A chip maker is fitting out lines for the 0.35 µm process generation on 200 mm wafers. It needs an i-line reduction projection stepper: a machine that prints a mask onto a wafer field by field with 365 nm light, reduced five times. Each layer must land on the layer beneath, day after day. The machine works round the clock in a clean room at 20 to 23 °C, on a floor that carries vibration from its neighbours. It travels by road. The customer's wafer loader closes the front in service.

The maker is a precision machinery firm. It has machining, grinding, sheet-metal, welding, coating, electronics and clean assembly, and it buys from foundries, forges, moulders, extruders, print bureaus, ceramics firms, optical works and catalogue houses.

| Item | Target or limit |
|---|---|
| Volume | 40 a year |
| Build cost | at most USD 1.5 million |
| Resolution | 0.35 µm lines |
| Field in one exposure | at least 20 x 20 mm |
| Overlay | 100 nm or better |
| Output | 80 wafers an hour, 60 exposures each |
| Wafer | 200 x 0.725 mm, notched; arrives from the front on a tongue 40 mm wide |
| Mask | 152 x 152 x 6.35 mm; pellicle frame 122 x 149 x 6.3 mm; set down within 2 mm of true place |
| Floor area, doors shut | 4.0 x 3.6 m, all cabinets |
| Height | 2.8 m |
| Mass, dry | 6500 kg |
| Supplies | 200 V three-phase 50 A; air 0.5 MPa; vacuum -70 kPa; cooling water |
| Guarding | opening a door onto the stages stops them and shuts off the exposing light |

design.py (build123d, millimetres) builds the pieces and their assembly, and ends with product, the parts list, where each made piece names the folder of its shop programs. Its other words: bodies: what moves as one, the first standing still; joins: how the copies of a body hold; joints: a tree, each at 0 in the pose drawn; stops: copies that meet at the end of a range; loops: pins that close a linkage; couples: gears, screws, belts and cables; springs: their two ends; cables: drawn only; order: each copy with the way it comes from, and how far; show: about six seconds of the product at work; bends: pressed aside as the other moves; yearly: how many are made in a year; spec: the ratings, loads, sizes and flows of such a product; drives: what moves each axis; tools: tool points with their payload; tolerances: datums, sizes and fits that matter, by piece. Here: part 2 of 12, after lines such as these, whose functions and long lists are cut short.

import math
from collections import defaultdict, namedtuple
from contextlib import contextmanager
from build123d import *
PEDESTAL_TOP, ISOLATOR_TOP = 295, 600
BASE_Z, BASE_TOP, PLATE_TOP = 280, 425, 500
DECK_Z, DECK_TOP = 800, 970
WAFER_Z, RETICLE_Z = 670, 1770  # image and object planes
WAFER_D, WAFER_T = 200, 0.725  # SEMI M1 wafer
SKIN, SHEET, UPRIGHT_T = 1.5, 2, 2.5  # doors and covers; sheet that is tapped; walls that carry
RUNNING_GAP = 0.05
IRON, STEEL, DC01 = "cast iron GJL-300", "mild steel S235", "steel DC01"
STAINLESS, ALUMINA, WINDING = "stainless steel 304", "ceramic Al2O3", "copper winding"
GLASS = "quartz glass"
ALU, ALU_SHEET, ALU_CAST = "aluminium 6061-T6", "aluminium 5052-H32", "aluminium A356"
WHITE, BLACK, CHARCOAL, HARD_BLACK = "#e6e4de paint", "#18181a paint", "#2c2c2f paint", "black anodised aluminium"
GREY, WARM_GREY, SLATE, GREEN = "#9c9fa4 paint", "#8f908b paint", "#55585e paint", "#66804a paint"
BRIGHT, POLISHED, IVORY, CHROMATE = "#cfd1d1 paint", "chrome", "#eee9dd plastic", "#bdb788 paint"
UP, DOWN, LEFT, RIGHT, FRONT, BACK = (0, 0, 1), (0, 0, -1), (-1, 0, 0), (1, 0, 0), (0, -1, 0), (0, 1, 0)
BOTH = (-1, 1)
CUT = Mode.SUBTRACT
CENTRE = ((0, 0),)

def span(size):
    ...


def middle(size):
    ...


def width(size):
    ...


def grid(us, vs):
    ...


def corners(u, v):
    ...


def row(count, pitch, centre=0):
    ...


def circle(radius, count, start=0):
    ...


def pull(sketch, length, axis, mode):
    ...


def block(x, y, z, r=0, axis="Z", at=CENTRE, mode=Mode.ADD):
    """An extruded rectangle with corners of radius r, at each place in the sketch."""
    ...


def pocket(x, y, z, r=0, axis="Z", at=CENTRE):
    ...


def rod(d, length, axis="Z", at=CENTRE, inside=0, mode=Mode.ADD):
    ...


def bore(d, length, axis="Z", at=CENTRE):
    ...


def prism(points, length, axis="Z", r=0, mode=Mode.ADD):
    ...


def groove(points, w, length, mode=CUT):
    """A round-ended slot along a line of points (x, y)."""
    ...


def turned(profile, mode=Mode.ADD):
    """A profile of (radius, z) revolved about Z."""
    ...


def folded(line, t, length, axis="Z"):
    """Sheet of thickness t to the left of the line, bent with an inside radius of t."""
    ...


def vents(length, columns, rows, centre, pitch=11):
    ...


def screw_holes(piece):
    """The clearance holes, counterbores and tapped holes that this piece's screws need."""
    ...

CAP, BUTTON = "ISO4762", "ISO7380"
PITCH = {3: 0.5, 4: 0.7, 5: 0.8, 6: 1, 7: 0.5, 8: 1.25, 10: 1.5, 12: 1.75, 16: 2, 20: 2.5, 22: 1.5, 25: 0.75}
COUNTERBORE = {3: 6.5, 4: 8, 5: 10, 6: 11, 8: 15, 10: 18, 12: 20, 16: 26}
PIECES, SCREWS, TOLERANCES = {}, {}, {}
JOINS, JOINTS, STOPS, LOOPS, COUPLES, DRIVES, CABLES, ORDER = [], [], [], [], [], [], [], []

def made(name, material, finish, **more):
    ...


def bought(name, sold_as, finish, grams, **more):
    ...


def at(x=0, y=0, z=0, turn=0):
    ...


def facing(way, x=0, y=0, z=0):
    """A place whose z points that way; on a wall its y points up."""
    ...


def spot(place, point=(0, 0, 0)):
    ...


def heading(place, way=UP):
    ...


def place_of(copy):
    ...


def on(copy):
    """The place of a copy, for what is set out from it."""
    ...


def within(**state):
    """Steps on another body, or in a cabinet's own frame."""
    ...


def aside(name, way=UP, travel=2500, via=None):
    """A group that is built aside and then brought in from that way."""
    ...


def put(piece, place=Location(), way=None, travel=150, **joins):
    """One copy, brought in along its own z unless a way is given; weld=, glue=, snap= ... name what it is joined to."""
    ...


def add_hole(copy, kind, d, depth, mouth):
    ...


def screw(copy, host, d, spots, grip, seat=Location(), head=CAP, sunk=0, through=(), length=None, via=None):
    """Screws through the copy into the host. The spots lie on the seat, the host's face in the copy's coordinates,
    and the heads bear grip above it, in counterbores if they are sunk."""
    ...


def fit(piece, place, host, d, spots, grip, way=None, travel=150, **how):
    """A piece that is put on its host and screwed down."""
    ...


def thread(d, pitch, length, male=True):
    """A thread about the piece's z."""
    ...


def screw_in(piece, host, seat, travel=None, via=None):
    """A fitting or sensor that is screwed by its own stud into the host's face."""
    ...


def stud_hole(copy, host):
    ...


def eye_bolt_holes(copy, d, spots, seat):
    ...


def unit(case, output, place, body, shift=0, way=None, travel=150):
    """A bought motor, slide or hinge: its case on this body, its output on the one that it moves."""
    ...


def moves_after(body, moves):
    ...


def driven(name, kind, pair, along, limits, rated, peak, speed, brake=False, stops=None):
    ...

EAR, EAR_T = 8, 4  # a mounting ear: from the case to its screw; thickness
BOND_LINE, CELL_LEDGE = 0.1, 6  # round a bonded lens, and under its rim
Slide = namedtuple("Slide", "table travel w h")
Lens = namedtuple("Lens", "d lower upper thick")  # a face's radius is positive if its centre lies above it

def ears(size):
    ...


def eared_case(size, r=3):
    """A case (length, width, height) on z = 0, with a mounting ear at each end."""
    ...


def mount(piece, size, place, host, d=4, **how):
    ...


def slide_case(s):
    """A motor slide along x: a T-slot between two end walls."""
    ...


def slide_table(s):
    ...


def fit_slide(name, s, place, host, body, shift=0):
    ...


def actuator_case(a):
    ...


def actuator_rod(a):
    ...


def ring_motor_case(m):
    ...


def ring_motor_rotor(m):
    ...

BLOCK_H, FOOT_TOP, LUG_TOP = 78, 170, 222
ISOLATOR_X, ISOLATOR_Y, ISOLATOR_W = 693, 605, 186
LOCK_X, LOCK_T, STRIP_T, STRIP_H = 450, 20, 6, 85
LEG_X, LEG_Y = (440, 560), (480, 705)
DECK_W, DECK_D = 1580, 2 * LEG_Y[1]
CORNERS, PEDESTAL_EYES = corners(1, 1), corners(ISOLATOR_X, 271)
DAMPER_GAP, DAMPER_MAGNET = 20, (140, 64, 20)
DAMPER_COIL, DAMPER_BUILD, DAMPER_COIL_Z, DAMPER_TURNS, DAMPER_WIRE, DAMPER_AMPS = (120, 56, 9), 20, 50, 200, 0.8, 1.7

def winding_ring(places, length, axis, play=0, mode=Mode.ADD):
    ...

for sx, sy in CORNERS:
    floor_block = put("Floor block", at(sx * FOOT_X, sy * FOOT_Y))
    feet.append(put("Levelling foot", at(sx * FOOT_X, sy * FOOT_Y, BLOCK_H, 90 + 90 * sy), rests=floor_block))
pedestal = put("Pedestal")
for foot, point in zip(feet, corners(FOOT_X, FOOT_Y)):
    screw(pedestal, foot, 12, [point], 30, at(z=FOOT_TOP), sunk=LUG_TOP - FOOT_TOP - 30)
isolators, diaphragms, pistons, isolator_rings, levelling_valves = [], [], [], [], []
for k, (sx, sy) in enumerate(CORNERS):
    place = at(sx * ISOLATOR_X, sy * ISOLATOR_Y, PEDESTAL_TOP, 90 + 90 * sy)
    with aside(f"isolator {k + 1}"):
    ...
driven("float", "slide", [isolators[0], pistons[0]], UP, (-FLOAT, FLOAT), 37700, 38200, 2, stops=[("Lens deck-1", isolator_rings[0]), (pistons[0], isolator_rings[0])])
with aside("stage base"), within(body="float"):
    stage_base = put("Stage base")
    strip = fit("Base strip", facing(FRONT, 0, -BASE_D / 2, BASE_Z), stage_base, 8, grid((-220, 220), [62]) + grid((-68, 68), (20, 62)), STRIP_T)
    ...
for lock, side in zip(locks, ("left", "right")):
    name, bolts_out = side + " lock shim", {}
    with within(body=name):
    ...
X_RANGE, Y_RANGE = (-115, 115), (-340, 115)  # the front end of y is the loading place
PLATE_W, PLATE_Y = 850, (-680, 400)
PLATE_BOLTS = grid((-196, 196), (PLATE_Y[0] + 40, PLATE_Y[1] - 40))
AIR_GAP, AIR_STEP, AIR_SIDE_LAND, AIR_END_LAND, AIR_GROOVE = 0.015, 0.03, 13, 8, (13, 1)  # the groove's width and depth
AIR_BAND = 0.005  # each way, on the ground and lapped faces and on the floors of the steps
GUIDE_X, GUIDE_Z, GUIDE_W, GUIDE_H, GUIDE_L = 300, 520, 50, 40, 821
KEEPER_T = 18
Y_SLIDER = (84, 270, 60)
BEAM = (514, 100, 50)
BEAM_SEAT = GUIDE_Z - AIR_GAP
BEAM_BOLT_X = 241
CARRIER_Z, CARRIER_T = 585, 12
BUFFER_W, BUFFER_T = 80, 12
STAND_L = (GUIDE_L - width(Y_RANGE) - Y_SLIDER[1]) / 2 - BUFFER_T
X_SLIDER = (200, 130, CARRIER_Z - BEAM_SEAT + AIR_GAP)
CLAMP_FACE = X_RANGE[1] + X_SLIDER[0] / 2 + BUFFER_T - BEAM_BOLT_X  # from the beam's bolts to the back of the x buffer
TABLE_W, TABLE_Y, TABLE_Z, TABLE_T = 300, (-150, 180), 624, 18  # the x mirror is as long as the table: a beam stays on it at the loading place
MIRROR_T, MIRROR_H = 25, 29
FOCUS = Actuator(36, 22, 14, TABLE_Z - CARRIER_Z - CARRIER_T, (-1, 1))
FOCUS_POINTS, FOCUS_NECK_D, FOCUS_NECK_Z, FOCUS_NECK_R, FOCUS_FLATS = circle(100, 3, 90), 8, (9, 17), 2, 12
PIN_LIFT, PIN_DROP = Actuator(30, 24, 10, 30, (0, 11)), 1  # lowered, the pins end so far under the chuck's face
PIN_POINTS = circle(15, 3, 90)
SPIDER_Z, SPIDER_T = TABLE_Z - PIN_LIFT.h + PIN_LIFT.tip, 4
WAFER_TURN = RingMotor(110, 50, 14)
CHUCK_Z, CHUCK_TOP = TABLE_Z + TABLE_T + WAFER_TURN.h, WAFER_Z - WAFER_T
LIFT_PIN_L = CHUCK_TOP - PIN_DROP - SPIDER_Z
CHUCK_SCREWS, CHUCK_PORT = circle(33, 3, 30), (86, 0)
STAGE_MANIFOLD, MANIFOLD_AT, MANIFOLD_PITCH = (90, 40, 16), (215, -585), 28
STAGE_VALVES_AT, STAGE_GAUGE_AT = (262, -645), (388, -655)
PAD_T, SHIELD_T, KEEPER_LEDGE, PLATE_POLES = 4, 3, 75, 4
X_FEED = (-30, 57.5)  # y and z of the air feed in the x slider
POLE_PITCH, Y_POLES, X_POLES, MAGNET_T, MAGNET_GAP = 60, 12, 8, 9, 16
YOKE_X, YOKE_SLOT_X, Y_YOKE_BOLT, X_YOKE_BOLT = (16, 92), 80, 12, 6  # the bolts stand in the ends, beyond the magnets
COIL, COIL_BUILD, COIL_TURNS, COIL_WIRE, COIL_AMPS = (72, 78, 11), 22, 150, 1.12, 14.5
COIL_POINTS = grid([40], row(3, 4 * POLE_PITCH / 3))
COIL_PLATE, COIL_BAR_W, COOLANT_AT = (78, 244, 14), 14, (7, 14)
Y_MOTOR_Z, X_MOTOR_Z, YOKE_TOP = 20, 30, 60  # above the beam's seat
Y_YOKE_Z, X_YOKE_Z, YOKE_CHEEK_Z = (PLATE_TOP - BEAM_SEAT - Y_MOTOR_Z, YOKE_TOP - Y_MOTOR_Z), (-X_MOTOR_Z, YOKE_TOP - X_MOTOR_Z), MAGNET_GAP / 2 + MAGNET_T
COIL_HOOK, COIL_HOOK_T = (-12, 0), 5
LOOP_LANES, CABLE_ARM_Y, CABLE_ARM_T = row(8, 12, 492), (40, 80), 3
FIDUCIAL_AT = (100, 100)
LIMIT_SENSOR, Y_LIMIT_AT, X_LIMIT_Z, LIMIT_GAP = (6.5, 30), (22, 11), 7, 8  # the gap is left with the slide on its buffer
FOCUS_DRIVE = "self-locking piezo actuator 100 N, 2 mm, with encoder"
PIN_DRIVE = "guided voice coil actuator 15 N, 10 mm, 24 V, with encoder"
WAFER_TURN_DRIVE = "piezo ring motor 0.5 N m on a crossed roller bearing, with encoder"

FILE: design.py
@bought("Limit sensor", "diffuse photoelectric switch 6.5 x 30, 25 mm, 24 V", "stainless steel", 8)
def make_limit_sensor():
    # Sees the slide 17 before its buffer; it is braked to a creep within 13
    with BuildPart() as p:
        rod(LIMIT_SENSOR[0], (-LIMIT_SENSOR[1], 0))
    return p.part


@made("Y guide", ALUMINA, IVORY)
def make_y_guide():
    # Lapped on all four sides; its edges are broken 0.1.
    with BuildPart() as p:
        block(GUIDE_W, GUIDE_L, (0, GUIDE_H))
        screw_holes("Y guide")
    return p.part


def air_groove(across, z, along="Y"):
    """The supply groove, which runs all round the guide in the middle of a slide."""
    groove([(u, 0)[::1 if along == "Y" else -1] for u in span(across - AIR_GROOVE[0] + 3)], AIR_GROOVE[0], z)


def air_steps(across, high, length, along="Y"):
    """(x, y, z) of the shallow step under, over and on each side of the guide. The air passes it and then the end land, so a face that nears the guide gains pressure."""
    run, roof, side = span(length - 2 * AIR_END_LAND), high + 2 * AIR_GAP, across / 2 + AIR_GAP
    sections = [(span(across - 2 * AIR_SIDE_LAND), z) for z in ((-AIR_STEP, 0), (roof, roof + AIR_STEP))]
    sections += [(span((s * side, s * (side + AIR_STEP))), (AIR_SIDE_LAND, high - AIR_SIDE_LAND)) for s in BOTH]
    return [(u, run, z) if along == "Y" else (run, u, z) for u, z in sections]


Y_STEPS, X_STEPS = air_steps(GUIDE_W, GUIDE_H, Y_SLIDER[1]), air_steps(*BEAM[1:], X_SLIDER[0], "X")
Y_CHANNEL = (span(GUIDE_W + 2 * AIR_GAP), span(Y_SLIDER[1]), (0, GUIDE_H + 2 * AIR_GAP))
X_CHANNEL = (span(X_SLIDER[0]), span(BEAM[1] + 2 * AIR_GAP), (0, BEAM[2] + 2 * AIR_GAP))


def air_fits(pieces, across, high, along="Y"):
    """Guide, slider and keeper: the faces (across, z) that bound the air film, and the floors of the steps."""
    side, land, roof = across / 2, (across - AIR_SIDE_LAND) / 2, high + 2 * AIR_GAP
    guide = [(0, 0), (0, high), *grid(span(across), [AIR_SIDE_LAND / 2])]
    slider = [(side + 3, 0), (land, roof), (0, roof + AIR_STEP)]
    for s in BOTH:
        slider += [(s * (side + AIR_GAP), AIR_SIDE_LAND / 2), (s * (side + AIR_GAP + AIR_STEP), high / 2)]
    keeper = [(land, 0), (0, -AIR_STEP)]
    for piece, faces in zip(pieces, (guide, slider, keeper)):
        features = [{"at": [*(u, 30)[::1 if along == "Y" else -1], z], "place": AIR_BAND, "ra": 0.2} for u, z in faces]
        TOLERANCES[piece] = {"general": "ISO 2768-mK", "datums": [features[0]["at"]], "features": features}


# Four faces set each pair of films, so the play of 0.03 stays between 0.01 and 0.05, up and down as sideways; the tightest slider still floats three times its load.
air_fits(("Y guide", "Y slider", "Y keeper"), GUIDE_W, GUIDE_H)
air_fits(("X beam", "X slider", "X keeper"), *BEAM[1:], "X")


@made("Y keeper", ALU, BRIGHT)
def make_y_keeper(steps=Y_STEPS[:1]):
    # Closes the air slide from below; its ledge carries the beam
    with BuildPart() as p:
        block((-KEEPER_LEDGE, Y_SLIDER[0] / 2), Y_SLIDER[1], (-KEEPER_T, 0))
        air_groove(GUIDE_W, (-AIR_GROOVE[1], 0))
        for air_step in steps:
            pocket(*air_step)
        screw_holes("Y keeper")
    return p.part


@made("Y slider", ALU, IVORY)
def make_y_slider(steps=Y_STEPS[1:], channel=Y_CHANNEL):
    # Air slide round the guide, fed from above.
    roof = Y_CHANNEL[2][1]
    with BuildPart() as p:
        block(*Y_SLIDER[:2], (0, Y_SLIDER[2]))
        pocket(*channel)
        air_groove(GUIDE_W, (0, roof + AIR_GROOVE[1]))
        for air_step in steps:
            pocket(*air_step)
        bore(3, (roof, Y_SLIDER[2]))
        screw_holes("Y slider")
    return p.part


def yoke_end(bolt):
    return COUNTERBORE[bolt] + 5


def motor_yoke(poles, z, bolt):
    """A steel channel that closes the flux of two rows of magnets."""
    length = poles * POLE_PITCH + 2 * yoke_end(bolt)
    block(YOKE_X, length, z)
    pocket((0, YOKE_SLOT_X), length, 2 * YOKE_CHEEK_Z)


def bolt_yoke(yoke, host, poles, end, z, bolt):
    """A bolt through one end of the lower cheek; it is dropped through a hole in the upper one."""
    (low, high), point = z, (middle(YOKE_X), end * (poles * POLE_PITCH + yoke_end(bolt)) / 2)
    screw(yoke, host, bolt, [point], -YOKE_CHEEK_Z - low, at(z=low), via=(0, 0, high + YOKE_CHEEK_Z))
    add_hole(yoke, "clear", COUNTERBORE[bolt], high - YOKE_CHEEK_Z, place_of(yoke) * at(*point, high))


def coil_ring(z, play=0, at=CENTRE, mode=Mode.ADD):
    eye_r = 4
    with BuildSketch() as s:
        with Locations(*at):
            RectangleRounded(COIL[0] + 2 * play, COIL[1] + 2 * play, eye_r + COIL_BUILD + play)
            RectangleRounded(COIL[0] - 2 * (COIL_BUILD + play), COIL[1] - 2 * (COIL_BUILD + play), eye_r - play, mode=CUT)
    pull(s.sketch, z, "Z", mode)


def coil_plate(top):
    """A blade with three coil pockets, on a bar through which the coolant runs."""
    under = -COIL_PLATE[2] / 2
    block((0, COIL_PLATE[0]), *COIL_PLATE[1:])
    block((0, COIL_BAR_W), COIL_PLATE[1], (under, top))
    coil_ring((under, under + COIL[2] + 0.5), 2 * BOND_LINE, COIL_POINTS, CUT)
    bore(5, COIL_PLATE[1], "Y", [COOLANT_AT])


@made("Y motor yoke", STEEL, "blackened steel")
def make_y_motor_yoke():
    # Stator of a y motor, open toward the slider.
    with BuildPart() as p:
        motor_yoke(Y_POLES, Y_YOKE_Z, Y_YOKE_BOLT)
        screw_holes("Y motor yoke")
    return p.part


@bought("Magnet plate", "NdFeB magnet plate N45H, 4 poles 54 x 60 x 8 at 60 mm", "nickel", 890, material="magnet NdFeB")
def make_magnet_plate():
    # Alternating poles on a thin steel carrier; the plates are bonded end to end to each cheek of a yoke
    across = (YOKE_X[0] + 1, YOKE_SLOT_X - 3)
    with BuildPart() as p:
        block(across, PLATE_POLES * POLE_PITCH, (0, 1))
        block(across, POLE_PITCH - 6, (1, MAGNET_T), at=grid([0], row(PLATE_POLES, POLE_PITCH)))
    return p.part


@made("Y coil plate", STAINLESS, "stainless steel")
def make_y_coil_plate():
    # Mover of a y motor; it hooks over the slider.
    hook = Y_SLIDER[2] - Y_MOTOR_Z
    with BuildPart() as p:
        coil_plate(hook + COIL_HOOK_T)
        block(COIL_HOOK, COIL_PLATE[1], (hook, hook + COIL_HOOK_T))
        screw_holes("Y coil plate")
    return p.part


@made("Cable arm", STAINLESS, "stainless steel")
def make_cable_arm():
    # Reaches over the right motor; the moving end of the rolling loop is tied through its slots.
    lanes = [x - GUIDE_X - Y_SLIDER[0] / 2 for x in (LOOP_LANES[0] - 8, LOOP_LANES[-1] + 8)]
    (near, far), tip = CABLE_ARM_Y, lanes[1] + 8
    with BuildPart() as p:
        prism([(COIL_HOOK[0] - 4, -far), (COIL_BAR_W, -far), (lanes[0] - 10, near), (tip, near), (tip, far), (COIL_HOOK[0] - 4, far)], (0, CABLE_ARM_T), r=5)
        pocket(4, 12, (0, CABLE_ARM_T), r=1.5, at=grid(lanes, [middle(CABLE_ARM_Y)]))
        screw_holes("Cable arm")
    return p.part


@made("Motor coil", WINDING, "copper")
def make_motor_coil():
    # One phase of a stage motor
    with BuildPart() as p:
        coil_ring((0, COIL[2]))
    return p.part


@made("X beam", ALUMINA, IVORY)
def make_x_beam():
    # Lapped guide between the two y slides; its edges are broken 0.1.
    with BuildPart() as p:
        block(*BEAM[:2], (0, BEAM[2]))
        screw_holes("X beam")
    return p.part


@made("X keeper", ALU, BRIGHT)
def make_x_keeper(steps=X_STEPS[:1]):
    # Closes the x slide from below
    with BuildPart() as p:
        block(*X_SLIDER[:2], (-KEEPER_T, 0))
        air_groove(BEAM[1], (-AIR_GROOVE[1], 0), "X")
        for air_step in steps:
            pocket(*air_step)
        screw_holes("X keeper")
    return p.part


@made("X slider", ALU, IVORY)
def make_x_slider(steps=X_STEPS[1:], channel=X_CHANNEL):
    # Air slide round the beam, fed from the front.
    roof = X_CHANNEL[2][1]
    with BuildPart() as p:
        block(*X_SLIDER[:2], (0, X_SLIDER[2]))
        pocket(*channel)
        air_groove(BEAM[1], (0, roof + AIR_GROOVE[1]), "X")
        for air_step in steps:
            pocket(*air_step)
        bore(4, (-X_SLIDER[1] / 2, X_FEED[0] + 3), "Y", [(0, X_FEED[1])])
        bore(3, (roof, X_FEED[1]), at=[(0, X_FEED[0])])
        screw_holes("X slider")
    return p.part


@made("Beam clamp", ALU, BRIGHT)
def make_beam_clamp():
    # Spreads the bolts' load on the ceramic
    with BuildPart() as p:
        block((CLAMP_FACE, 16), 90, (0, 13))
        bore(LIMIT_SENSOR[0] + BOND_LINE, (CLAMP_FACE, 10), "X", [(0, X_LIMIT_Z)])
        pocket((6, 30), 14, (0, 13), r=4.5)
        screw_holes("Beam clamp")
    return p.part


@made("Stage buffer", "rubber PU", "black rubber")
def make_stage_buffer():
    # Shore 50 A: one takes the x slide's 2.3 J in 5 mm, two the y slide's 8 J in 6 mm; a limit sensor looks through it
    with BuildPart() as p:
        block(BUFFER_W, 13, (0, BUFFER_T), r=6)
        bore(LIMIT_SENSOR[0] + 2, (0, BUFFER_T), at=grid(row(3, Y_LIMIT_AT[0]), [0]))
    return p.part


@made("X motor yoke", STEEL, "nickel")
def make_x_motor_yoke():
    # Stator of the x motor, behind the beam
    with BuildPart() as p:
        motor_yoke(X_POLES, X_YOKE_Z, X_YOKE_BOLT)
        screw_holes("X motor yoke")
    return p.part


@made("X coil plate", STAINLESS, "stainless steel")
def make_x_coil_plate():
    # Mover of the x motor; it hangs from the carrier
    with BuildPart() as p:
        coil_plate(CARRIER_Z - BEAM_SEAT - X_MOTOR_Z)
        screw_holes("X coil plate")
    return p.part


@made("Table carrier", ALU, BRIGHT)
def make_table_carrier():
    # Carries the three focus actuators
    with BuildPart() as p:
        block(250, 260, (0, CARRIER_T), r=20)
        screw_holes("Table carrier")
    return p.part


@bought("Focus actuator case", FOCUS_DRIVE, "stainless steel", 140, threads=thread(10, PITCH[10], (0, -10)))
def make_focus_actuator_case():
    # Three of them focus the table, and level it by strokes that differ by 0.03 at most; they move as one axis
    with BuildPart() as p:
        rod(10, (-10, 0))
        actuator_case(FOCUS)
        bore(FOCUS.rod_d + 2, (FOCUS_NECK_Z[0] + 1, FOCUS.h))
        pocket(4, FOCUS.d, (12, FOCUS.h), at=corners(FOCUS.d / 2, 0))
    return p.part


@bought("Focus actuator rod", FOCUS_DRIVE, "stainless steel", 30)
def make_focus_actuator_rod():
    # Its neck bends when the table tilts; a thin spanner holds its flats while the table's screw is tightened
    with BuildPart() as p:
        actuator_rod(FOCUS)
        rod(FOCUS.d, FOCUS_NECK_Z, inside=FOCUS_NECK_D, mode=CUT)
        fillet([e for e in p.edges().filter_by(GeomType.CIRCLE) if math.isclose(e.radius, FOCUS_NECK_D / 2)], FOCUS_NECK_R)
        pocket(4, FOCUS.rod_d, (FOCUS.h, FOCUS.tip), at=corners(FOCUS_FLATS / 2 + 2, 0))
        screw_holes("Focus actuator rod")
    return p.part


@made("Levelling table", ALUMINA, IVORY)
def make_levelling_table():
    # Holds chuck and mirrors as one.
    with BuildPart() as p:
        block(TABLE_W, TABLE_Y, (0, TABLE_T), r=4)
        bore(46, (0, TABLE_T))
        screw_holes("Levelling table")
    return p.part


@bought("Stage mirror", "L-shaped plane mirror 300 x 330 x 29, low-expansion glass ceramic", POLISHED, 1100)
def make_stage_mirror():
    # Its long leg is the target of both x interferometers, its short one that of the y interferometer
    with BuildPart() as p:
        block((-TABLE_W / 2, MIRROR_T - TABLE_W / 2), TABLE_Y, (0, MIRROR_H))
        block(TABLE_W, (TABLE_W / 2 - MIRROR_T, TABLE_W / 2), (0, MIRROR_H))
    return p.part


@bought("Fiducial plate", "chrome reference marks and a pinhole on fused silica, over a photodiode 365 nm, 36 x 36 x 28, 15 V", POLISHED, 80, material=GLASS)
def make_fiducial_plate():
    # Lies in the wafer's plane; reticle and microscope are both aligned to it, and its pinhole maps the light across the field
    with BuildPart() as p:
        block(36, 36, (0, WAFER_Z - TABLE_Z - TABLE_T), r=2)
    return p.part


@bought("Pin actuator case", PIN_DRIVE, "stainless steel", 90)
def make_pin_actuator_case():
    # Hangs under the table
    with BuildPart() as p:
        block(90, 16, (PIN_LIFT.h - 8, PIN_LIFT.h))
        actuator_case(PIN_LIFT)
        screw_holes("Pin actuator case")
    return p.part


@bought("Pin actuator rod", PIN_DRIVE, "stainless steel", 20)
def make_pin_actuator_rod():
    # Carries the spider
    with BuildPart() as p:
        actuator_rod(PIN_LIFT)
        screw_holes("Pin actuator rod")
    return p.part


@made("Pin spider", ALU, BRIGHT)
def make_pin_spider():
    # Holds the three lift pins
    with BuildPart() as p:
        rod(40, (0, SPIDER_T))
        bore(3, (0, SPIDER_T), at=PIN_POINTS)
        screw_holes("Pin spider")
    return p.part


@made("Lift pin", "PEEK", "#b8a888 plastic")
def make_lift_pin():
    # Takes the wafer from the load blade
    spigot, high = 1.5 - RUNNING_GAP / 2, LIFT_PIN_L
    with BuildPart() as p:
        turned([(0, 0), (spigot - 0.4, 0), (spigot, 0.4), (spigot, SPIDER_T), (2, SPIDER_T), (2, high), (0, high)])
    return p.part


@bought("Wafer turn motor case", WAFER_TURN_DRIVE, BLACK, 250)
def make_wafer_turn_motor_case():
    # Turns the chuck
    with BuildPart() as p:
        ring_motor_case(WAFER_TURN)
        block(12, 20, (0, 8), at=corners(WAFER_TURN.d / 2 + EAR, 0))
        screw_holes("Wafer turn motor case")
    return p.part


@bought("Wafer turn motor rotor", WAFER_TURN_DRIVE, "stainless steel", 200)
def make_wafer_turn_motor_rotor():
    # Hollow for the pins
    with BuildPart() as p:
        ring_motor_rotor(WAFER_TURN)
        screw_holes("Wafer turn motor rotor")
    return p.part


@made("Wafer chuck", "ceramic SiC", CHARCOAL)
def make_wafer_chuck():
    # Pin chuck for a SEMI M1 200 mm wafer. The rim, and lands round lift pins and screws, seal the vacuum
    high, relief, rim_d, boss_d, land_d = CHUCK_TOP - CHUCK_Z, 0.4, WAFER_D - 4, 44, 12
    keep_off = [((0, 0), boss_d), (CHUCK_PORT, 6), *[(point, land_d) for point in CHUCK_SCREWS]]
    field = grid(*2 * [row(32, 6)])  # the wafer sags 0.1 um between them
    pins = [pin for pin in field if math.hypot(*pin) < rim_d / 2 - 3 and all(math.dist(pin, point) > d / 2 + 2 for point, d in keep_off)]
    with BuildPart() as p:
        rod(WAFER_D + 4, (0, high))
        lands = [Wire.make_circle(d / 2, Plane((*point, 0))) for d, places in ((boss_d, CENTRE), (land_d, CHUCK_SCREWS), (1.5, pins)) for point in places]
        pull(Face(Wire.make_circle(rim_d / 2), lands), (high - relief, high), "Z", CUT)
        bore(2.5, (0, high), at=[CHUCK_PORT])
        bore(4.1, (0, 8), at=[CHUCK_PORT])
        bore(6, (0, high), at=PIN_POINTS)
        screw_holes("Wafer chuck")
    return p.part


@bought("Wafer", "silicon wafer 200 mm, notched", "#59607a paint", 53, prop=True)
def make_wafer():
    # SEMI M1, with a 90 degree notch 1 deep.
    with BuildPart() as p:
        rod(WAFER_D, (0, WAFER_T))
        prism([(0, 1 - WAFER_D / 2), (-2, -1 - WAFER_D / 2), (2, -1 - WAFER_D / 2)], (0, WAFER_T), mode=CUT)
    return p.part


def linear_motor(name, axis, stator, mover, body):
    """Yoke and coil plate are built aside, slid into each other and set down as one. Gives both, and the coolant's elbows."""
    with aside(name):
        yoke = put(f"{axis} motor yoke", stator)
        for side, y in grid(BOTH, row((X_POLES if axis == "X" else Y_POLES) // PLATE_POLES, PLATE_POLES * POLE_PITCH)):
            put("Magnet plate", stator * facing((0, 0, -side), 0, y, side * (MAGNET_GAP / 2 + MAGNET_T)), heading(stator, LEFT), 60, glue=yoke)
        with aside(name + " coils", heading(mover, LEFT), 80), within(body=body):
            plate = put(f"{axis} coil plate", mover)
            for x, y in COIL_POINTS:
                put("Motor coil", mover * at(x, y, 0.5 - COIL_PLATE[2] / 2), DOWN, 20, glue=plate)
            elbows = [screw_in("Tube elbow", plate, facing((0, end, 0), COOLANT_AT[0], end * COIL_PLATE[1] / 2, COOLANT_AT[1])) for end in BOTH]
    return [yoke, plate], elbows


surface_plate = fit("Surface plate", at(), stage_base, 12, PLATE_BOLTS, 60, seat=at(z=BASE_TOP), sunk=15)
for side in (LEFT, RIGHT):
    eye_bolt_holes(surface_plate, 12, corners(231, 0), facing(side, side[0] * PLATE_W / 2, middle(PLATE_Y), 465))
fit("Stage middle bar", facing(FRONT, 0, PLATE_Y[0], 476), surface_plate, 6, corners(120, 0), 11, sunk=9)
guide_ends = corners(0, (GUIDE_L - STAND_L) / 2)
y_keepers, y_motors, y_coolant, y_air, limit_sensors = [], [], [], [], []
for sx, side in zip(BOTH, ("left", "right")):
    fit("Stage end bar", facing(FRONT, sx * 285, PLATE_Y[0], 472), surface_plate, 6, corners(90, 0), 8, sunk=8)
    mount("Stage air manifold", STAGE_MANIFOLD, at(sx * MANIFOLD_AT[0], MANIFOLD_AT[1], PLATE_TOP), surface_plate)
    for name, (x, y) in (("Stage valves", STAGE_VALVES_AT), ("Vacuum switch" if sx < 0 else "Accelerometer", STAGE_GAUGE_AT)):
        screw_in(name, surface_plate, at(sx * x, y, PLATE_TOP))
    stands = [put("Guide stand", at(sx * GUIDE_X, middle(Y_RANGE) + y, PLATE_TOP)) for _, y in guide_ends]
    y_buffers = [put("Stage buffer", on(stand) * facing((0, -sy, 0), 0, -sy * STAND_L / 2, Y_LIMIT_AT[1]), UP, glue=stand) for sy, stand in zip(BOTH, stands)]
    for sy, stand, end in zip(BOTH, stands if side == "right" else [], Y_RANGE):
        place = facing((0, -sy, 0), GUIDE_X + Y_LIMIT_AT[0], end + sy * (Y_SLIDER[1] / 2 + LIMIT_GAP), PLATE_TOP + Y_LIMIT_AT[1])
        limit_sensors.append(put("Limit sensor", place, travel=40, glue=stand))
    carriage = at(sx * GUIDE_X, 0, BEAM_SEAT, 90 - 90 * sx)
    with aside(side + " y slide"):
        guide = put("Y guide", at(sx * GUIDE_X, middle(Y_RANGE), GUIDE_Z))
        with within(body="stage y"):
            y_keepers.append(put("Y keeper", carriage, DOWN))
            y_slider = fit("Y slider", carriage, y_keepers[-1], 6, corners(33.5, 72), Y_SLIDER[2] - 6.5, sunk=6.5)
            y_air.append(screw_in("Tube elbow", y_slider, at(z=Y_SLIDER[2], turn=90 + 90 * sx)))
            shield_place = facing((0, -sx, 0), sx * GUIDE_X, -(Y_SLIDER[1] + SHIELD_T) / 2, BEAM_SEAT)
            fit("Slider shield", shield_place, y_slider, 4, grid(span(68), [GUIDE_H + 10]), SHIELD_T, UP, seat=Location((0, 0, -sx * SHIELD_T / 2), (0, 90 - 90 * sx, 0)), head=BUTTON)
    for stand in stands:
        fit("Seat pad", on(stand) * at(z=GUIDE_Z + GUIDE_H - PLATE_TOP), surface_plate, 12, CENTRE, GUIDE_Z + GUIDE_H + PAD_T - PLATE_TOP,
            seat=at(z=PLATE_TOP - GUIDE_Z - GUIDE_H), through=[guide, stand])
    mover = carriage * at(Y_SLIDER[0] / 2, 0, Y_MOTOR_Z)
    motor, elbows = linear_motor(side + " y motor", "Y", at(0, middle(Y_RANGE)) * mover, mover, "stage y")
    y_motors.append(motor)
    y_coolant.append(elbows[::sx])
    for end in BOTH:
        bolt_yoke(motor[0], surface_plate, Y_POLES, end, Y_YOKE_Z, Y_YOKE_BOLT)
    with within(body="stage y"):
        hook_z, hook_screws = Y_SLIDER[2] - Y_MOTOR_Z, grid([middle(COIL_HOOK)], (-56, 56))
        if side == "left":
            screw(motor[1], y_slider, 5, hook_screws, COIL_HOOK_T, at(z=hook_z))
        else:
            fit("Cable arm", mover * at(z=hook_z + COIL_HOOK_T), y_slider, 5, hook_screws, COIL_HOOK_T + CABLE_ARM_T, seat=at(z=-COIL_HOOK_T), through=motor[1:])
with within(body="stage y"):
    with aside("x slide"):
        x_beam = put("X beam", at(z=BEAM_SEAT))
        with within(body="stage x"):
            x_keeper = put("X keeper", at(z=BEAM_SEAT - AIR_GAP), DOWN)
            x_slider = fit("X slider", on(x_keeper), x_keeper, 6, corners(52, 57.5), 58, sunk=X_SLIDER[2] - 58)
            x_air = screw_in("Tube elbow", x_slider, facing(FRONT, 0, -X_SLIDER[1] / 2, X_FEED[1]) * at(turn=-90))
    x_buffers = []
    for sx, keeper in zip(BOTH, y_keepers):
        clamp = fit("Beam clamp", at(sx * BEAM_BOLT_X, 0, BEAM_SEAT + BEAM[2], 90 - 90 * sx), keeper, 6, corners(0, 32), BEAM[2] + 7, seat=at(z=-BEAM[2]), sunk=6, through=[x_beam])
        x_buffers.append(put("Stage buffer", on(clamp) * facing(LEFT, CLAMP_FACE, 0, X_LIMIT_Z), UP, glue=clamp))
        limit_sensors.append(put("Limit sensor", on(x_buffers[-1]) * at(z=BUFFER_T - LIMIT_GAP), travel=40, glue=clamp))
    mover = at(0, X_SLIDER[1] / 2 + 1, BEAM_SEAT + X_MOTOR_Z, 90)
    x_motor, x_coolant = linear_motor("x motor", "X", mover, mover, "stage x")
    for sx, keeper in zip(BOTH, y_keepers):
        bolt_yoke(x_motor[0], keeper, X_POLES, -sx, X_YOKE_Z, X_YOKE_BOLT)
driven("stage y", "slide", y_motors[1], BACK, Y_RANGE, 400, 650, 500, stops=[(y_keepers[1], buffer) for buffer in y_buffers])
with within(body="stage y"):
    driven("stage x", "slide", x_motor, FRONT, X_RANGE, 200, 325, 500, stops=[(x_slider, buffer) for buffer in x_buffers])
with within(body="stage x"):
    carrier = fit("Table carrier", at(z=CARRIER_Z), x_slider, 5, corners(35, 57.5), CARRIER_T)
    screw(carrier, x_motor[1], 5, grid((-60, 60), [73]), CARRIER_T)
    focus_drives = [unit("Focus actuator case", "Focus actuator rod", at(x, y, CARRIER_Z + CARRIER_T), "focus") for x, y in FOCUS_POINTS]
    for case, _ in focus_drives:
        stud_hole(case, carrier)
    driven("focus", "slide", focus_drives[0], UP, FOCUS.limits, 300, 450, 5, brake=True)

with within(body="focus"):
    with aside("levelling table"):
        table = put("Levelling table", at(z=TABLE_Z))
        pin_drive = unit("Pin actuator case", "Pin actuator rod", at(z=TABLE_Z - PIN_LIFT.h), "lift pins", way=DOWN)
        screw(table, pin_drive[0], 4, corners(38, 0), 10, sunk=TABLE_T - 10)
        wafer_turn = unit("Wafer turn motor case", "Wafer turn motor rotor", at(z=TABLE_Z + TABLE_T, turn=90), "wafer turn")
        screw(table, wafer_turn[0], 4, [point[::-1] for point in ears(WAFER_TURN)], 10, facing(DOWN, z=TABLE_T), sunk=TABLE_T - 10)
    for (_, tip), point in zip(focus_drives, FOCUS_POINTS):
        screw(table, tip, 5, [point], 12, sunk=TABLE_T - 12)
    put("Stage mirror", at(z=TABLE_Z + TABLE_T), glue=table)
    put("Fiducial plate", at(*FIDUCIAL_AT, TABLE_Z + TABLE_T), glue=table)
    with within(body="lift pins"):
        spider = fit("Pin spider", at(z=SPIDER_Z), pin_drive[1], 4, CENTRE, SPIDER_T)
        for x, y in PIN_POINTS:
            put("Lift pin", at(x, y, SPIDER_Z), glue=spider)
    driven("wafer turn", "hinge", wafer_turn, UP, (-2, 2), 0.5, 1, 10)
    driven("lift pins", "slide", pin_drive, UP, PIN_LIFT.limits, 15, 40, 30)
with within(body="wafer turn"):
    chuck = fit("Wafer chuck", at(z=CHUCK_Z), wafer_turn[1], 4, CHUCK_SCREWS, 6, sunk=CHUCK_TOP - CHUCK_Z - 6)
WAFER_LIFT = round(SPIDER_Z + LIFT_PIN_L + PIN_LIFT.limits[1] - CHUCK_TOP, 3)  # the pins take the wafer up so far
with within(body="wafer"):
    wafer = put("Wafer", at(z=CHUCK_TOP))
JOINTS.append({"name": "wafer", "type": "slide", "on": "wafer turn", "moves": "wafer", "at": [0, 0, CHUCK_TOP], "axis": UP, "range": [0, WAFER_LIFT], "loose": True})
moves_after("lift pins", {"wafer": WAFER_LIFT})


# ---------------------------------------------------------------- lens deck, sensors and load arm

DECK_BORE = 350
OUTRIGGER_Y, OUTRIGGER_TOP = (510, 690), 835
OPTIC, OPTIC_FLANGE_T, OPTIC_LEAD_Z = (76, 40, 160), 18, 124
# Each interferometer sends three beams to the stage mirror: the upper pair gives place and yaw, the lower one the tilt, by which the
# reading is carried up to the wafer's plane. Two more go to a mirror on the lens or the microscope. Across, and height
STAGE_BEAMS, REFERENCE_Z = [*grid(span(20), [WAFER_Z - 4]), (0, WAFER_Z - 23)], WAFER_Z + 34
REFERENCE_BEAMS, REFERENCE_MIRROR = grid(span(56), [REFERENCE_Z]), (68, 20, 6)
BEAM_LINE_X, BEAM_LINE_Y = -400, 400  # the interferometers hang on these
MICROSCOPE, CAMERA = (60, 60, 70), (36, 36, 60)
CUBE, CUBE_Z = 15, 22  # the microscope's beam splitter, below the deck
GRAZING, FOCUS_TUBE, FOCUS_BOLTS, FOCUS_OPTIC_D = 9, (225, 345), (190, 354), 24  # the focus beam's angle; from the field along it; from the lens axis
# The lens lies 85 from the slits and 230 from the wafer; the spots fall 8 from the middle of the field
SCOPE_LENS = Lens(FOCUS_OPTIC_D, 93, -93, 6)
MICROSCOPE_Y = -215
LOAD_SLIDE, LOAD_SLIDE_Y, BLADE_Z, BLADE_T = Slide(80, 290, 50, 30), Y_RANGE[0], 674, 2
LOAD_ARM_H = DECK_Z - LOAD_SLIDE.h - BLADE_Z - BLADE_T
LOAD_DRIVE = "linear motor slide 40 N, 290 mm, 48 V, with encoder"
OPENING_W, OPENING_Z, RIM_W = 830, (449, 813), 14
HOOD_T, SHROUD_PORT, LOOP_PORT = 3, (0, 740), (220, 480)  # y and z of the ports for the sensors' leads and for the stage's
STAGE_FILTER, STAGE_FILTER_Z, STAGE_INLET, HOSE_D = (600, 170, 90), 610, (-220, 0, 130), 100
POST_X, POST_Y, POST_W, POST_D, POST_TOP = 878, 645, 136, 120, 865
HEAD_T, HEAD_NOSE_Z = 106, 980
DAMPER, DAMPER_FLOOR = (222, 120, 138), 48
# The arm stands to the right of the wafer, so that the loader comes straight in from the front. The blade is an L about the wafer's middle
BLADE_REACH, BLADE_LIMB, BLADE_TIP, BLADE_SHANK = 135, (23, 61), -70, 44
BLADE_MID = middle(BLADE_LIMB)
BLADE_CUPS, BLADE_PORT = [(-BLADE_MID, BLADE_MID), (BLADE_MID, -BLADE_MID)], (BLADE_REACH, 0)
BLADE_CHANNELS = [[BLADE_CUPS[0], (BLADE_MID, BLADE_MID), BLADE_CUPS[1]], [BLADE_PORT, (BLADE_MID, 0)]]


@made("Lens deck", IRON, CHARCOAL)
def make_lens_deck():
    # A cored slab on four legs, with an outrigger over each isolator.
    wall, cores = 22, ((0, 150), (165, 150), (330, 150), (495, 150))
    room = (DECK_Z + wall, DECK_TOP - wall)
    with BuildPart() as p:
        block(2 * LEG_X[1], DECK_D, (DECK_Z, DECK_TOP))
        block(DECK_W, 1180, (DECK_Z, DECK_TOP))
        block(width(LEG_X), width(LEG_Y), (BASE_TOP, DECK_Z), at=corners(middle(LEG_X), middle(LEG_Y)))
        block(DECK_W / 2 - LEG_X[1], width(OUTRIGGER_Y), (ISOLATOR_TOP, OUTRIGGER_TOP), at=corners(middle((LEG_X[1], DECK_W / 2)), middle(OUTRIGGER_Y)))
        block(70, width((LEG_Y[0], OUTRIGGER_Y[0])), (ISOLATOR_TOP, ISOLATOR_TOP + 30), at=corners(ISOLATOR_X, middle((LEG_Y[0], OUTRIGGER_Y[0]))))  # for the valve's height sensor
        for y, wide in cores:
            pocket(DECK_W, wide, room, 20, "X", corners(y, 0))
        pocket(DECK_W, 85, (OUTRIGGER_TOP + 10, room[1]), 20, "X", corners(640, 0))
        rod(DECK_BORE + 90, room)
        bore(DECK_BORE, (DECK_Z, DECK_TOP))
        pocket(DECK_W, 110, (ISOLATOR_TOP + 30, DECK_Z - 10), 20, "X", corners(ISOLATOR_Y - 12, 0))
        for sy in BOTH:
            pocket(58, (sy * 625, sy * LEG_Y[1]), (BASE_TOP + 30, 580), 14, "Y", corners(512, 0))
            bore(56, (sy * 650, sy * LEG_Y[1]), "Y", grid((-512, 512), [640]))
            bore(42, (sy * 650, sy * OUTRIGGER_Y[1]), "Y", grid((-ISOLATOR_X, ISOLATOR_X), [765]))
        bore(30, (-LEG_Y[1], -670), "Y", [(-245, 893)])
        screw_holes("Lens deck")
    return p.part


@bought("Interferometer", "fibre-fed three-axis differential plane mirror interferometer 633 nm with receivers, on a flanged column", "stainless steel", 1600)
def make_interferometer():
    # Measures place, yaw and tilt of a stage mirror against its reference mirror; it is turned into the beam within the play of its two screws
    with BuildPart() as p:
        block(*OPTIC[:2], (0, OPTIC[2]), r=3)
        block(OPTIC[0] + 4 * EAR, OPTIC[1], (0, OPTIC_FLANGE_T), r=3)
        rod(10, (OPTIC[1] / 2, OPTIC[1] / 2 + 4), "Y", [(u, DECK_Z - z) for u, z in STAGE_BEAMS + REFERENCE_BEAMS], inside=7)
        screw_holes("Interferometer")
    return p.part


@bought("Reference mirror", "plane mirror 68 x 20 x 6, low-expansion glass ceramic", POLISHED, 21)
def make_reference_mirror():
    # For x and for y on the flats of the lens's nose; a third, on the microscope, serves while marks are measured
    with BuildPart() as p:
        block(*REFERENCE_MIRROR[:2], (0, REFERENCE_MIRROR[2]))
    return p.part


def focus_beam(sx):
    """A frame whose z runs from the middle of the field up along the oblique beam, on that side."""
    return Plane((0, 0, WAFER_Z), (0, sx, 0), (sx * math.cos(math.radians(GRAZING)), 0, math.sin(math.radians(GRAZING)))).location


@made("Focus housing", ALU, BLACK)
def make_focus_housing():
    # The same on both sides of the lens: one throws slits of light across the field, the other reads the wafer's height from them.
    (near, far), half = FOCUS_TUBE, 18
    foot = [(FOCUS_BOLTS[1] - 24, -10), (FOCUS_BOLTS[1] + 9, -10), (FOCUS_BOLTS[1] + 9, 0), (FOCUS_BOLTS[0] - 9, 0), (FOCUS_BOLTS[0] - 9, -10), (FOCUS_BOLTS[0] + 24, -10)]
    foot = [spot(focus_beam(1).inverse(), (x, 0, DECK_Z + z))[1:] for x, z in foot]
    with BuildPart() as p:
        prism([(half, near), (-half, near), (-half, far), (half, far), *foot], 40, "X")
        fillet([p.edges().filter_by(Axis.X).sort_by_distance((0, *corner))[0] for corner in (foot[0], foot[-1])], 7)
        pocket(40, (26, 66), (near + 18, far - 18), 9, "X")
        bore(FOCUS_OPTIC_D + BOND_LINE, FOCUS_TUBE)
        screw_holes("Focus housing")
    return p.part


@bought("Focus head", "five-point oblique height sensor 700 nm, sender and receiver in like tubes 24 x 120 with their lenses, 24 V 3 W", "stainless steel", 90)
def make_focus_head():
    # One throws five slits across the field, without exposing the resist; in the other their images move with the wafer's height
    with BuildPart() as p:
        rod(FOCUS_OPTIC_D, (0, width(FOCUS_TUBE)))
        bore(FOCUS_OPTIC_D - 4, (0, 2))
    return p.part


@made("Microscope body", ALU, BLACK)
def make_microscope_body():
    # Finds the wafer's marks: the fibre's light enters at the side, the camera looks in from the front.
    axis_z = CUBE_Z + CUBE / 2
    with BuildPart() as p:
        block(*MICROSCOPE[:2], (0, MICROSCOPE[2]))
        block(MICROSCOPE[0] + 4 * EAR, MICROSCOPE[1], (0, 8))
        block((MICROSCOPE[0] / 2 - 10, MICROSCOPE[0] / 2), MICROSCOPE[1], (0, DECK_Z - REFERENCE_Z + REFERENCE_MIRROR[1] / 2))  # for its reference mirror
        bore(22, (CUBE_Z, MICROSCOPE[2]))
        bore(14, (-MICROSCOPE[1] / 2, 0), "Y", [(0, axis_z)])
        bore(5.1, (-MICROSCOPE[0] / 2, 0), "X", [(0, axis_z)])
        screw_holes("Microscope body")
    return p.part


@bought("Splitter cube", "beam splitter and folding prism, cube of 15 mm", "clear", 9, material=GLASS)
def make_splitter_cube():
    # Sends the light down and the image forward
    with BuildPart() as p:
        block(CUBE, CUBE, (0, CUBE))
    return p.part


@bought("Objective", "microscope objective 20 x, 15 mm working distance, M25 x 0.75", POLISHED, 140, threads=thread(25, PITCH[25], (0, -5)))
def make_objective():
    # Nikon CFI thread; it looks down on the wafer.
    with BuildPart() as p:
        turned([(8, -5), (12.5, -5), (12.5, 0), (16, 0), (16, 34), (9, 45), (5, 45), (5, 44), (0, 44), (0, 0), (8, 0)])
    return p.part


@bought("Mark camera", "CCD camera 29 x 29 with relay lens and M25 x 0.75 nose, 12 V 3 W", "black plastic", 90, threads=thread(25, PITCH[25], (0, -5)))
def make_mark_camera():
    # Reads the marks
    with BuildPart() as p:
        block(29, 29, (0, 34), r=3)
        rod(25, (-5, 0), inside=16)
    return p.part


@bought("Edge camera", "wafer edge camera with lens and M8 stud, 12 V 2 W", "stainless steel", 160, threads=thread(8, PITCH[8], (0, -10)))
def make_edge_camera():
    # Three of them find centre and notch.
    with BuildPart() as p:
        rod(8, (-10, 0))
        block(*CAMERA[:2], (0, CAMERA[2]), r=3)
        rod(24, (CAMERA[2], 95))
    return p.part


@made("Camera shield", ALU_SHEET, "#c6c6be paint")
def make_camera_shield():
    # Hangs in front of the edge cameras.
    with BuildPart() as p:
        folded([(30, 0), (0, 0), (0, -148)], 3, (-320, 40), "X")
        prism([(-320, 0), (-215, 0), (-215, -12), (-320, -72)], 80, "Y", mode=CUT)
        pocket((-320, -165), 80, (-148, -95))
        pocket((18, 40), 80, (-148, -110))
        screw_holes("Camera shield")
    return p.part


@bought("Load slide case", LOAD_DRIVE, BLACK, 1500, material=ALU)
def make_load_slide_case():
    # Under the deck, to the right of the loading place
    with BuildPart() as p:
        slide_case(LOAD_SLIDE)
        screw_holes("Load slide case")
    return p.part


@bought("Load slide table", LOAD_DRIVE, "stainless steel", 300, material=ALU)
def make_load_slide_table():
    # Carries the load arm
    with BuildPart() as p:
        slide_table(LOAD_SLIDE)
        screw_holes("Load slide table")
    return p.part


@made("Load arm", ALU, BLACK)
def make_load_arm():
    # Drops from the slide to the blade, and leads the vacuum to it
    high = LOAD_ARM_H
    with BuildPart() as p:
        block(76, 30, (0, high))
        pocket(40, 30, (8, high + 10), 6.5, "Y", corners(40, 0))
        bore(3, (high - 30, high))
        bore(4, (-3, 15), "Y", [(0, high - 30)])
        screw_holes("Load arm")
    return p.part


@made("Load blade", ALUMINA, IVORY)
def make_load_blade():
    # End effector for a 200 mm wafer: open to the front for the loader's tongue, 40 wide, and to the left for the lift pins
    (near, far), tip, half, root = BLADE_LIMB, BLADE_TIP, BLADE_SHANK / 2, BLADE_REACH + 20
    with BuildPart() as p:
        prism([(root, half), (far, half), (far, far), (tip, far), (tip, near), (near, near), (near, tip), (far, tip), (far, -half), (root, -half)], (0, BLADE_T), r=6)
        for channel in BLADE_CHANNELS:
            groove(channel, 3, (0, 0.7))
        bore(16, (BLADE_T - 0.3, BLADE_T), at=BLADE_CUPS)
        bore(2, (0, BLADE_T), at=[BLADE_PORT, *BLADE_CUPS])
        screw_holes("Load blade")
    return p.part


@made("Blade foil", STAINLESS, "stainless steel")
def make_blade_foil():
    # Bonded under the blade, it closes the vacuum channel
    half = 6
    near, far, root = BLADE_MID - half, BLADE_MID + half, BLADE_REACH + half
    with BuildPart() as p:
        prism([(root, half), (far, half), (far, far), (-far, far), (-far, near), (near, near), (near, -far), (far, -far), (far, -half), (root, -half)], (-0.2, 0), r=3)
    return p.part


@made("Stage hood", ALU_SHEET, CHARCOAL)
def make_stage_hood():
    # Frames the opening to the wafer stage.
    with BuildPart() as p:
        block(2 * LEG_X[0], (BASE_Z + STRIP_H + 1, 842), (0, HOOD_T))
        block(966, (BASE_TOP + 2, 842), (0, HOOD_T), r=5)
        pocket(OPENING_W, OPENING_Z, (0, HOOD_T), r=4)
        screw_holes("Stage hood")
    return p.part


@made("Stage shroud", ALU_SHEET, BLACK)
def make_stage_shroud():
    # Keeps draughts off the measuring beams; filtered air enters by the left one and leaves by the right.
    with BuildPart() as p:
        block(2 * LEG_Y[0] + 50, (BASE_TOP + 5, DECK_Z - 2), (0, HOOD_T), r=5)
        pocket(120, 60, (0, HOOD_T), r=25, at=[SHROUD_PORT, *grid(span(2 * LOOP_PORT[0]), LOOP_PORT[1:])])
        vents(100, 5, 12, (0, STAGE_FILTER_Z))
        screw_holes("Stage shroud")
    return p.part


@bought("Stage filter", "ducted ULPA filter 600 x 170 x 90 with gasket and 100 mm spigot", "#b9bcc2 paint", 1800, material=ALU)
def make_stage_filter():
    # Blows tempered air across the wafer and the measuring beams
    with BuildPart() as p:
        eared_case(STAGE_FILTER)
        pocket(STAGE_FILTER[0] - 30, STAGE_FILTER[1] - 30, (0, 4))
        rod(HOSE_D, (STAGE_FILTER[2], STAGE_INLET[2]), at=[STAGE_INLET[:2]])
        bore(HOSE_D - 4, (STAGE_FILTER[2] - 30, STAGE_INLET[2]), at=[STAGE_INLET[:2]])
        screw_holes("Stage filter")
    return p.part


@made("Hood rim", "foam", "#b9bab8 plastic")
def make_hood_rim():
    # Seals on the wafer loader.
    with BuildPart() as p:
        block(OPENING_W + 2 * RIM_W, (OPENING_Z[0] - RIM_W, OPENING_Z[1] + RIM_W), (0, 20), r=4)
        pocket(OPENING_W, OPENING_Z, (0, 20), r=4)
    return p.part


@made("Reaction post", ALU_CAST, GREY)
def make_reaction_post():
    # Leads a damper's force to the pedestal; open at the back, notched over the foot's bolt.
    with BuildPart() as p:
        reaction_post()
        screw_holes("Reaction post")
    return p.part


@made("Ported reaction post", ALU_CAST, GREY)
def make_ported_reaction_post():
    # The same casting with a cable port.
    with BuildPart() as p:
        reaction_post()
        bore(80, POST_D, "Y", [(0, 165)])
        screw_holes("Ported reaction post")
    return p.part


def reaction_post():
    high, wall = POST_TOP - LUG_TOP, 14
    block(POST_W - 8, POST_D, (0, high), r=5)
    block(POST_W + 4, POST_D, (0, 105), r=5)
    block(POST_W + 4, POST_D, (high - 85, high), r=5)
    pocket(POST_W - 8 - 2 * wall, (wall - POST_D / 2, POST_D), (55, high - 22), 10, "Z")
    pocket(56, POST_D, (-10, 34), 6, "Y")


@made("Stop plate", STEEL, "zinc steel")
def make_stop_plate():
    # Screwed to the face of a front post, just below the head.
    with BuildPart() as p:
        block(112, 70, (0, 6), r=4)
        screw_holes("Stop plate")
    return p.part


@made("Damper head", ALU, WARM_GREY)
def make_damper_head():
    # Reaches from the post over the damper.
    nose = HEAD_NOSE_Z - POST_TOP
    with BuildPart() as p:
        prism([(-78, 0), (56, 0), (56, nose), (216, nose), (216, nose + 38), (153, 216), (-78, 226)], HEAD_T, "Y")
        fillet(p.edges().filter_by(Axis.Y).sort_by_distance((56, 0, nose))[0], 12)
        screw_holes("Damper head")
    return p.part


@made("Damper yoke", STEEL, "#838485 paint")
def make_damper_yoke():
    # Stands on the deck's outrigger and closes the flux of two magnets.
    with BuildPart() as p:
        block(*DAMPER[:2], (0, DAMPER[2]))
        pocket(180, DAMPER_GAP + 2 * DAMPER_MAGNET[2], (DAMPER_FLOOR, DAMPER[2]), r=16)
        screw_holes("Damper yoke")
    return p.part


@made("Damper former", ALU, "aluminium")
def make_damper_former():
    # Hangs free between the magnets; eddy currents in it add to the damping
    t = 12
    with BuildPart() as p:
        block(56, 44, (0, 6))
        block(56, t, (0, 30))
        block(DAMPER_COIL[0] + 12, t, (DAMPER_COIL_Z - 34, DAMPER_COIL_Z + 34), r=10, axis="Y")
        fillet([e for e in p.edges().filter_by(Axis.Y) if math.dist((abs(e.center().X), e.center().Z), (28, DAMPER_COIL_Z - 34)) < 0.1], 7)
        winding_ring([(0, DAMPER_COIL_Z)], (t / 2 - DAMPER_COIL[2], t / 2), "Y", 2 * BOND_LINE, CUT)
        screw_holes("Damper former")
    return p.part


def under_deck(x, y, turn=0):
    return at(x, y, DECK_Z, turn) * facing(DOWN)


with aside("lens deck"):
    deck = put("Lens deck")
    interferometers = []
    for x, y, turn in ((BEAM_LINE_X, 0, 90), (BEAM_LINE_X, MICROSCOPE_Y, 90), (0, BEAM_LINE_Y, 0)):
        interferometers.append(fit("Interferometer", under_deck(x, y, turn), deck, 8, ears(OPTIC), OPTIC_FLANGE_T))
    focus_ends = []
    for sx, name in zip(BOTH, ("focus sender", "focus receiver")):
        beam = focus_beam(sx)
        with aside(name, DOWN, 300):
            housing = put("Focus housing", beam)
            focus_ends.append(put("Focus head", beam * at(z=FOCUS_TUBE[0]), travel=130, glue=housing))
        screw(housing, deck, 6, [(sx * x, 0) for x in FOCUS_BOLTS], 10, beam.inverse() * under_deck(0, 0))
    with aside("microscope", DOWN, 300):
        microscope = put("Microscope body", under_deck(0, MICROSCOPE_Y, 180))
        put("Splitter cube", on(microscope) * at(z=CUBE_Z), travel=60, glue=microscope)
        screw_in("Objective", microscope, at(z=MICROSCOPE[2]))
        screw_in("Mark camera", microscope, facing(FRONT, 0, -MICROSCOPE[1] / 2, CUBE_Z + CUBE / 2))
    screw(microscope, deck, 6, ears(MICROSCOPE), 8)
    put("Reference mirror", facing(LEFT, -MICROSCOPE[0] / 2, MICROSCOPE_Y, REFERENCE_Z), travel=20, glue=microscope)
    accelerometers = [screw_in("Accelerometer", deck, at(x, y, DECK_TOP)) for x, y in ((-520, -370), (520, 370))]
    eye_bolt_holes(deck, 20, corners(500, 412.5), at(z=DECK_TOP))
    for x, y in circle(WAFER_D / 2, 3, -90):
        screw_in("Edge camera", deck, under_deck(x, y + Y_RANGE[0]))
    shrouds = [fit("Stage shroud", facing((sx, 0, 0), sx * LEG_X[1]), deck, 4, grid((-493, 493), (470, 760)), HOOD_T, way=DOWN, travel=500, head=BUTTON) for sx in BOTH]
    stage_filter = mount("Stage filter", STAGE_FILTER, on(shrouds[0]) * at(0, STAGE_FILTER_Z, HOOD_T), shrouds[0])
    fit("Camera shield", at(0, -655, DECK_Z), deck, 4, grid((-180, 10), [-18]), 3, way=DOWN, seat=facing(DOWN))
    load_slide = fit_slide("Load slide", LOAD_SLIDE, under_deck(BLADE_REACH + LOAD_SLIDE.travel / 2, LOAD_SLIDE_Y), deck, "load arm", LOAD_SLIDE.travel / 2)
    driven("load arm", "slide", load_slide, RIGHT, (-LOAD_SLIDE.travel, 0), 40, 100, 400)
    with within(body="load arm"):
        load_arm = fit("Load arm", on(load_slide[1]) * at(z=LOAD_SLIDE.h), load_slide[1], 4, corners(32, 0), 8)
        load_vacuum = screw_in("Tube elbow", load_arm, facing(BACK, 0, 15, LOAD_ARM_H - 30) * at(turn=180))
        load_blade = fit("Load blade", at(LOAD_SLIDE.travel, LOAD_SLIDE_Y, BLADE_Z), load_arm, 4, [(BLADE_REACH + 10 * s, 10 * s) for s in BOTH], BLADE_T, way=DOWN, seat=facing(DOWN, z=BLADE_T), head=BUTTON)
        put("Blade foil", on(load_blade), DOWN, 20, glue=load_blade)
for (sx, sy), isolator, piston in zip(CORNERS, isolators, pistons):
    screw(deck, stage_base, 12, [(sx * 512, sy * 665)], 30, at(z=BASE_TOP))
    screw(deck, piston, 12, [(sx * ISOLATOR_X, sy * ISOLATOR_Y)], 30, at(z=ISOLATOR_TOP), via=(sx * 200, 0, 0))
    if sy < 0:
        with within(body="frame"):
            cover = put("Isolator cover", on(isolator) * at(0, -ISOLATOR_W / 2, 35), FRONT)
            fit("Cover clamp", on(cover) * facing(FRONT, 0, -SHEET, 17), isolator, 6, corners(42, 0), 4 + SHEET, seat=at(z=-SHEET), through=[cover])
hood = fit("Stage hood", facing(FRONT, y=-DECK_D / 2), deck, 4, grid((-462, 462), (445, 632, 820)), HOOD_T, head=BUTTON)
put("Hood rim", on(hood) * at(z=HOOD_T), glue=hood)
for k, (sx, sy) in enumerate(CORNERS):
    damper_at = (sx * ISOLATOR_X, sy * (POST_Y + 15))
    yoke = fit("Damper yoke", at(*damper_at, OUTRIGGER_TOP), deck, 12, corners(76, 0), DAMPER_FLOOR)
    eye_bolt_holes(yoke, 6, grid(span(76), [DAMPER[2] - 19]), facing(FRONT, y=-DAMPER[1] / 2))
    for side in BOTH:
        put("Damper magnet", on(yoke) * facing((0, -side, 0), 0, side * (DAMPER_GAP / 2 + DAMPER_MAGNET[2]), HEAD_NOSE_Z - DAMPER_COIL_Z - OUTRIGGER_TOP), UP, glue=yoke)
    with aside(f"reaction post {k + 1}"), within(body="frame"):
        head = put("Damper head", at(sx * POST_X, sy * (POST_Y + 8), POST_TOP, 90 + 90 * sx))
        former = fit("Damper former", facing(DOWN, *damper_at, HEAD_NOSE_Z), head, 6, corners(0, 15), 6)
        put("Damper winding", on(former), FRONT, 20, glue=former)
        post = put("Reaction post" if sx == sy else "Ported reaction post", at(sx * POST_X, sy * POST_Y, LUG_TOP, 90 + 90 * sy), DOWN)
        screw(post, head, 12, grid((-28, 28), [-8]), 22, facing(DOWN, z=POST_TOP - LUG_TOP))
        if sy < 0:
            fit("Stop plate", on(post) * facing(FRONT, 0, -POST_D / 2, 595), post, 6, grid(row(3, 40), [18]), 6)
    with within(body="frame"):
        screw(post, pedestal, 12, grid((-40, 40), [30]), 55, via=(0, -sy * 150, 0))
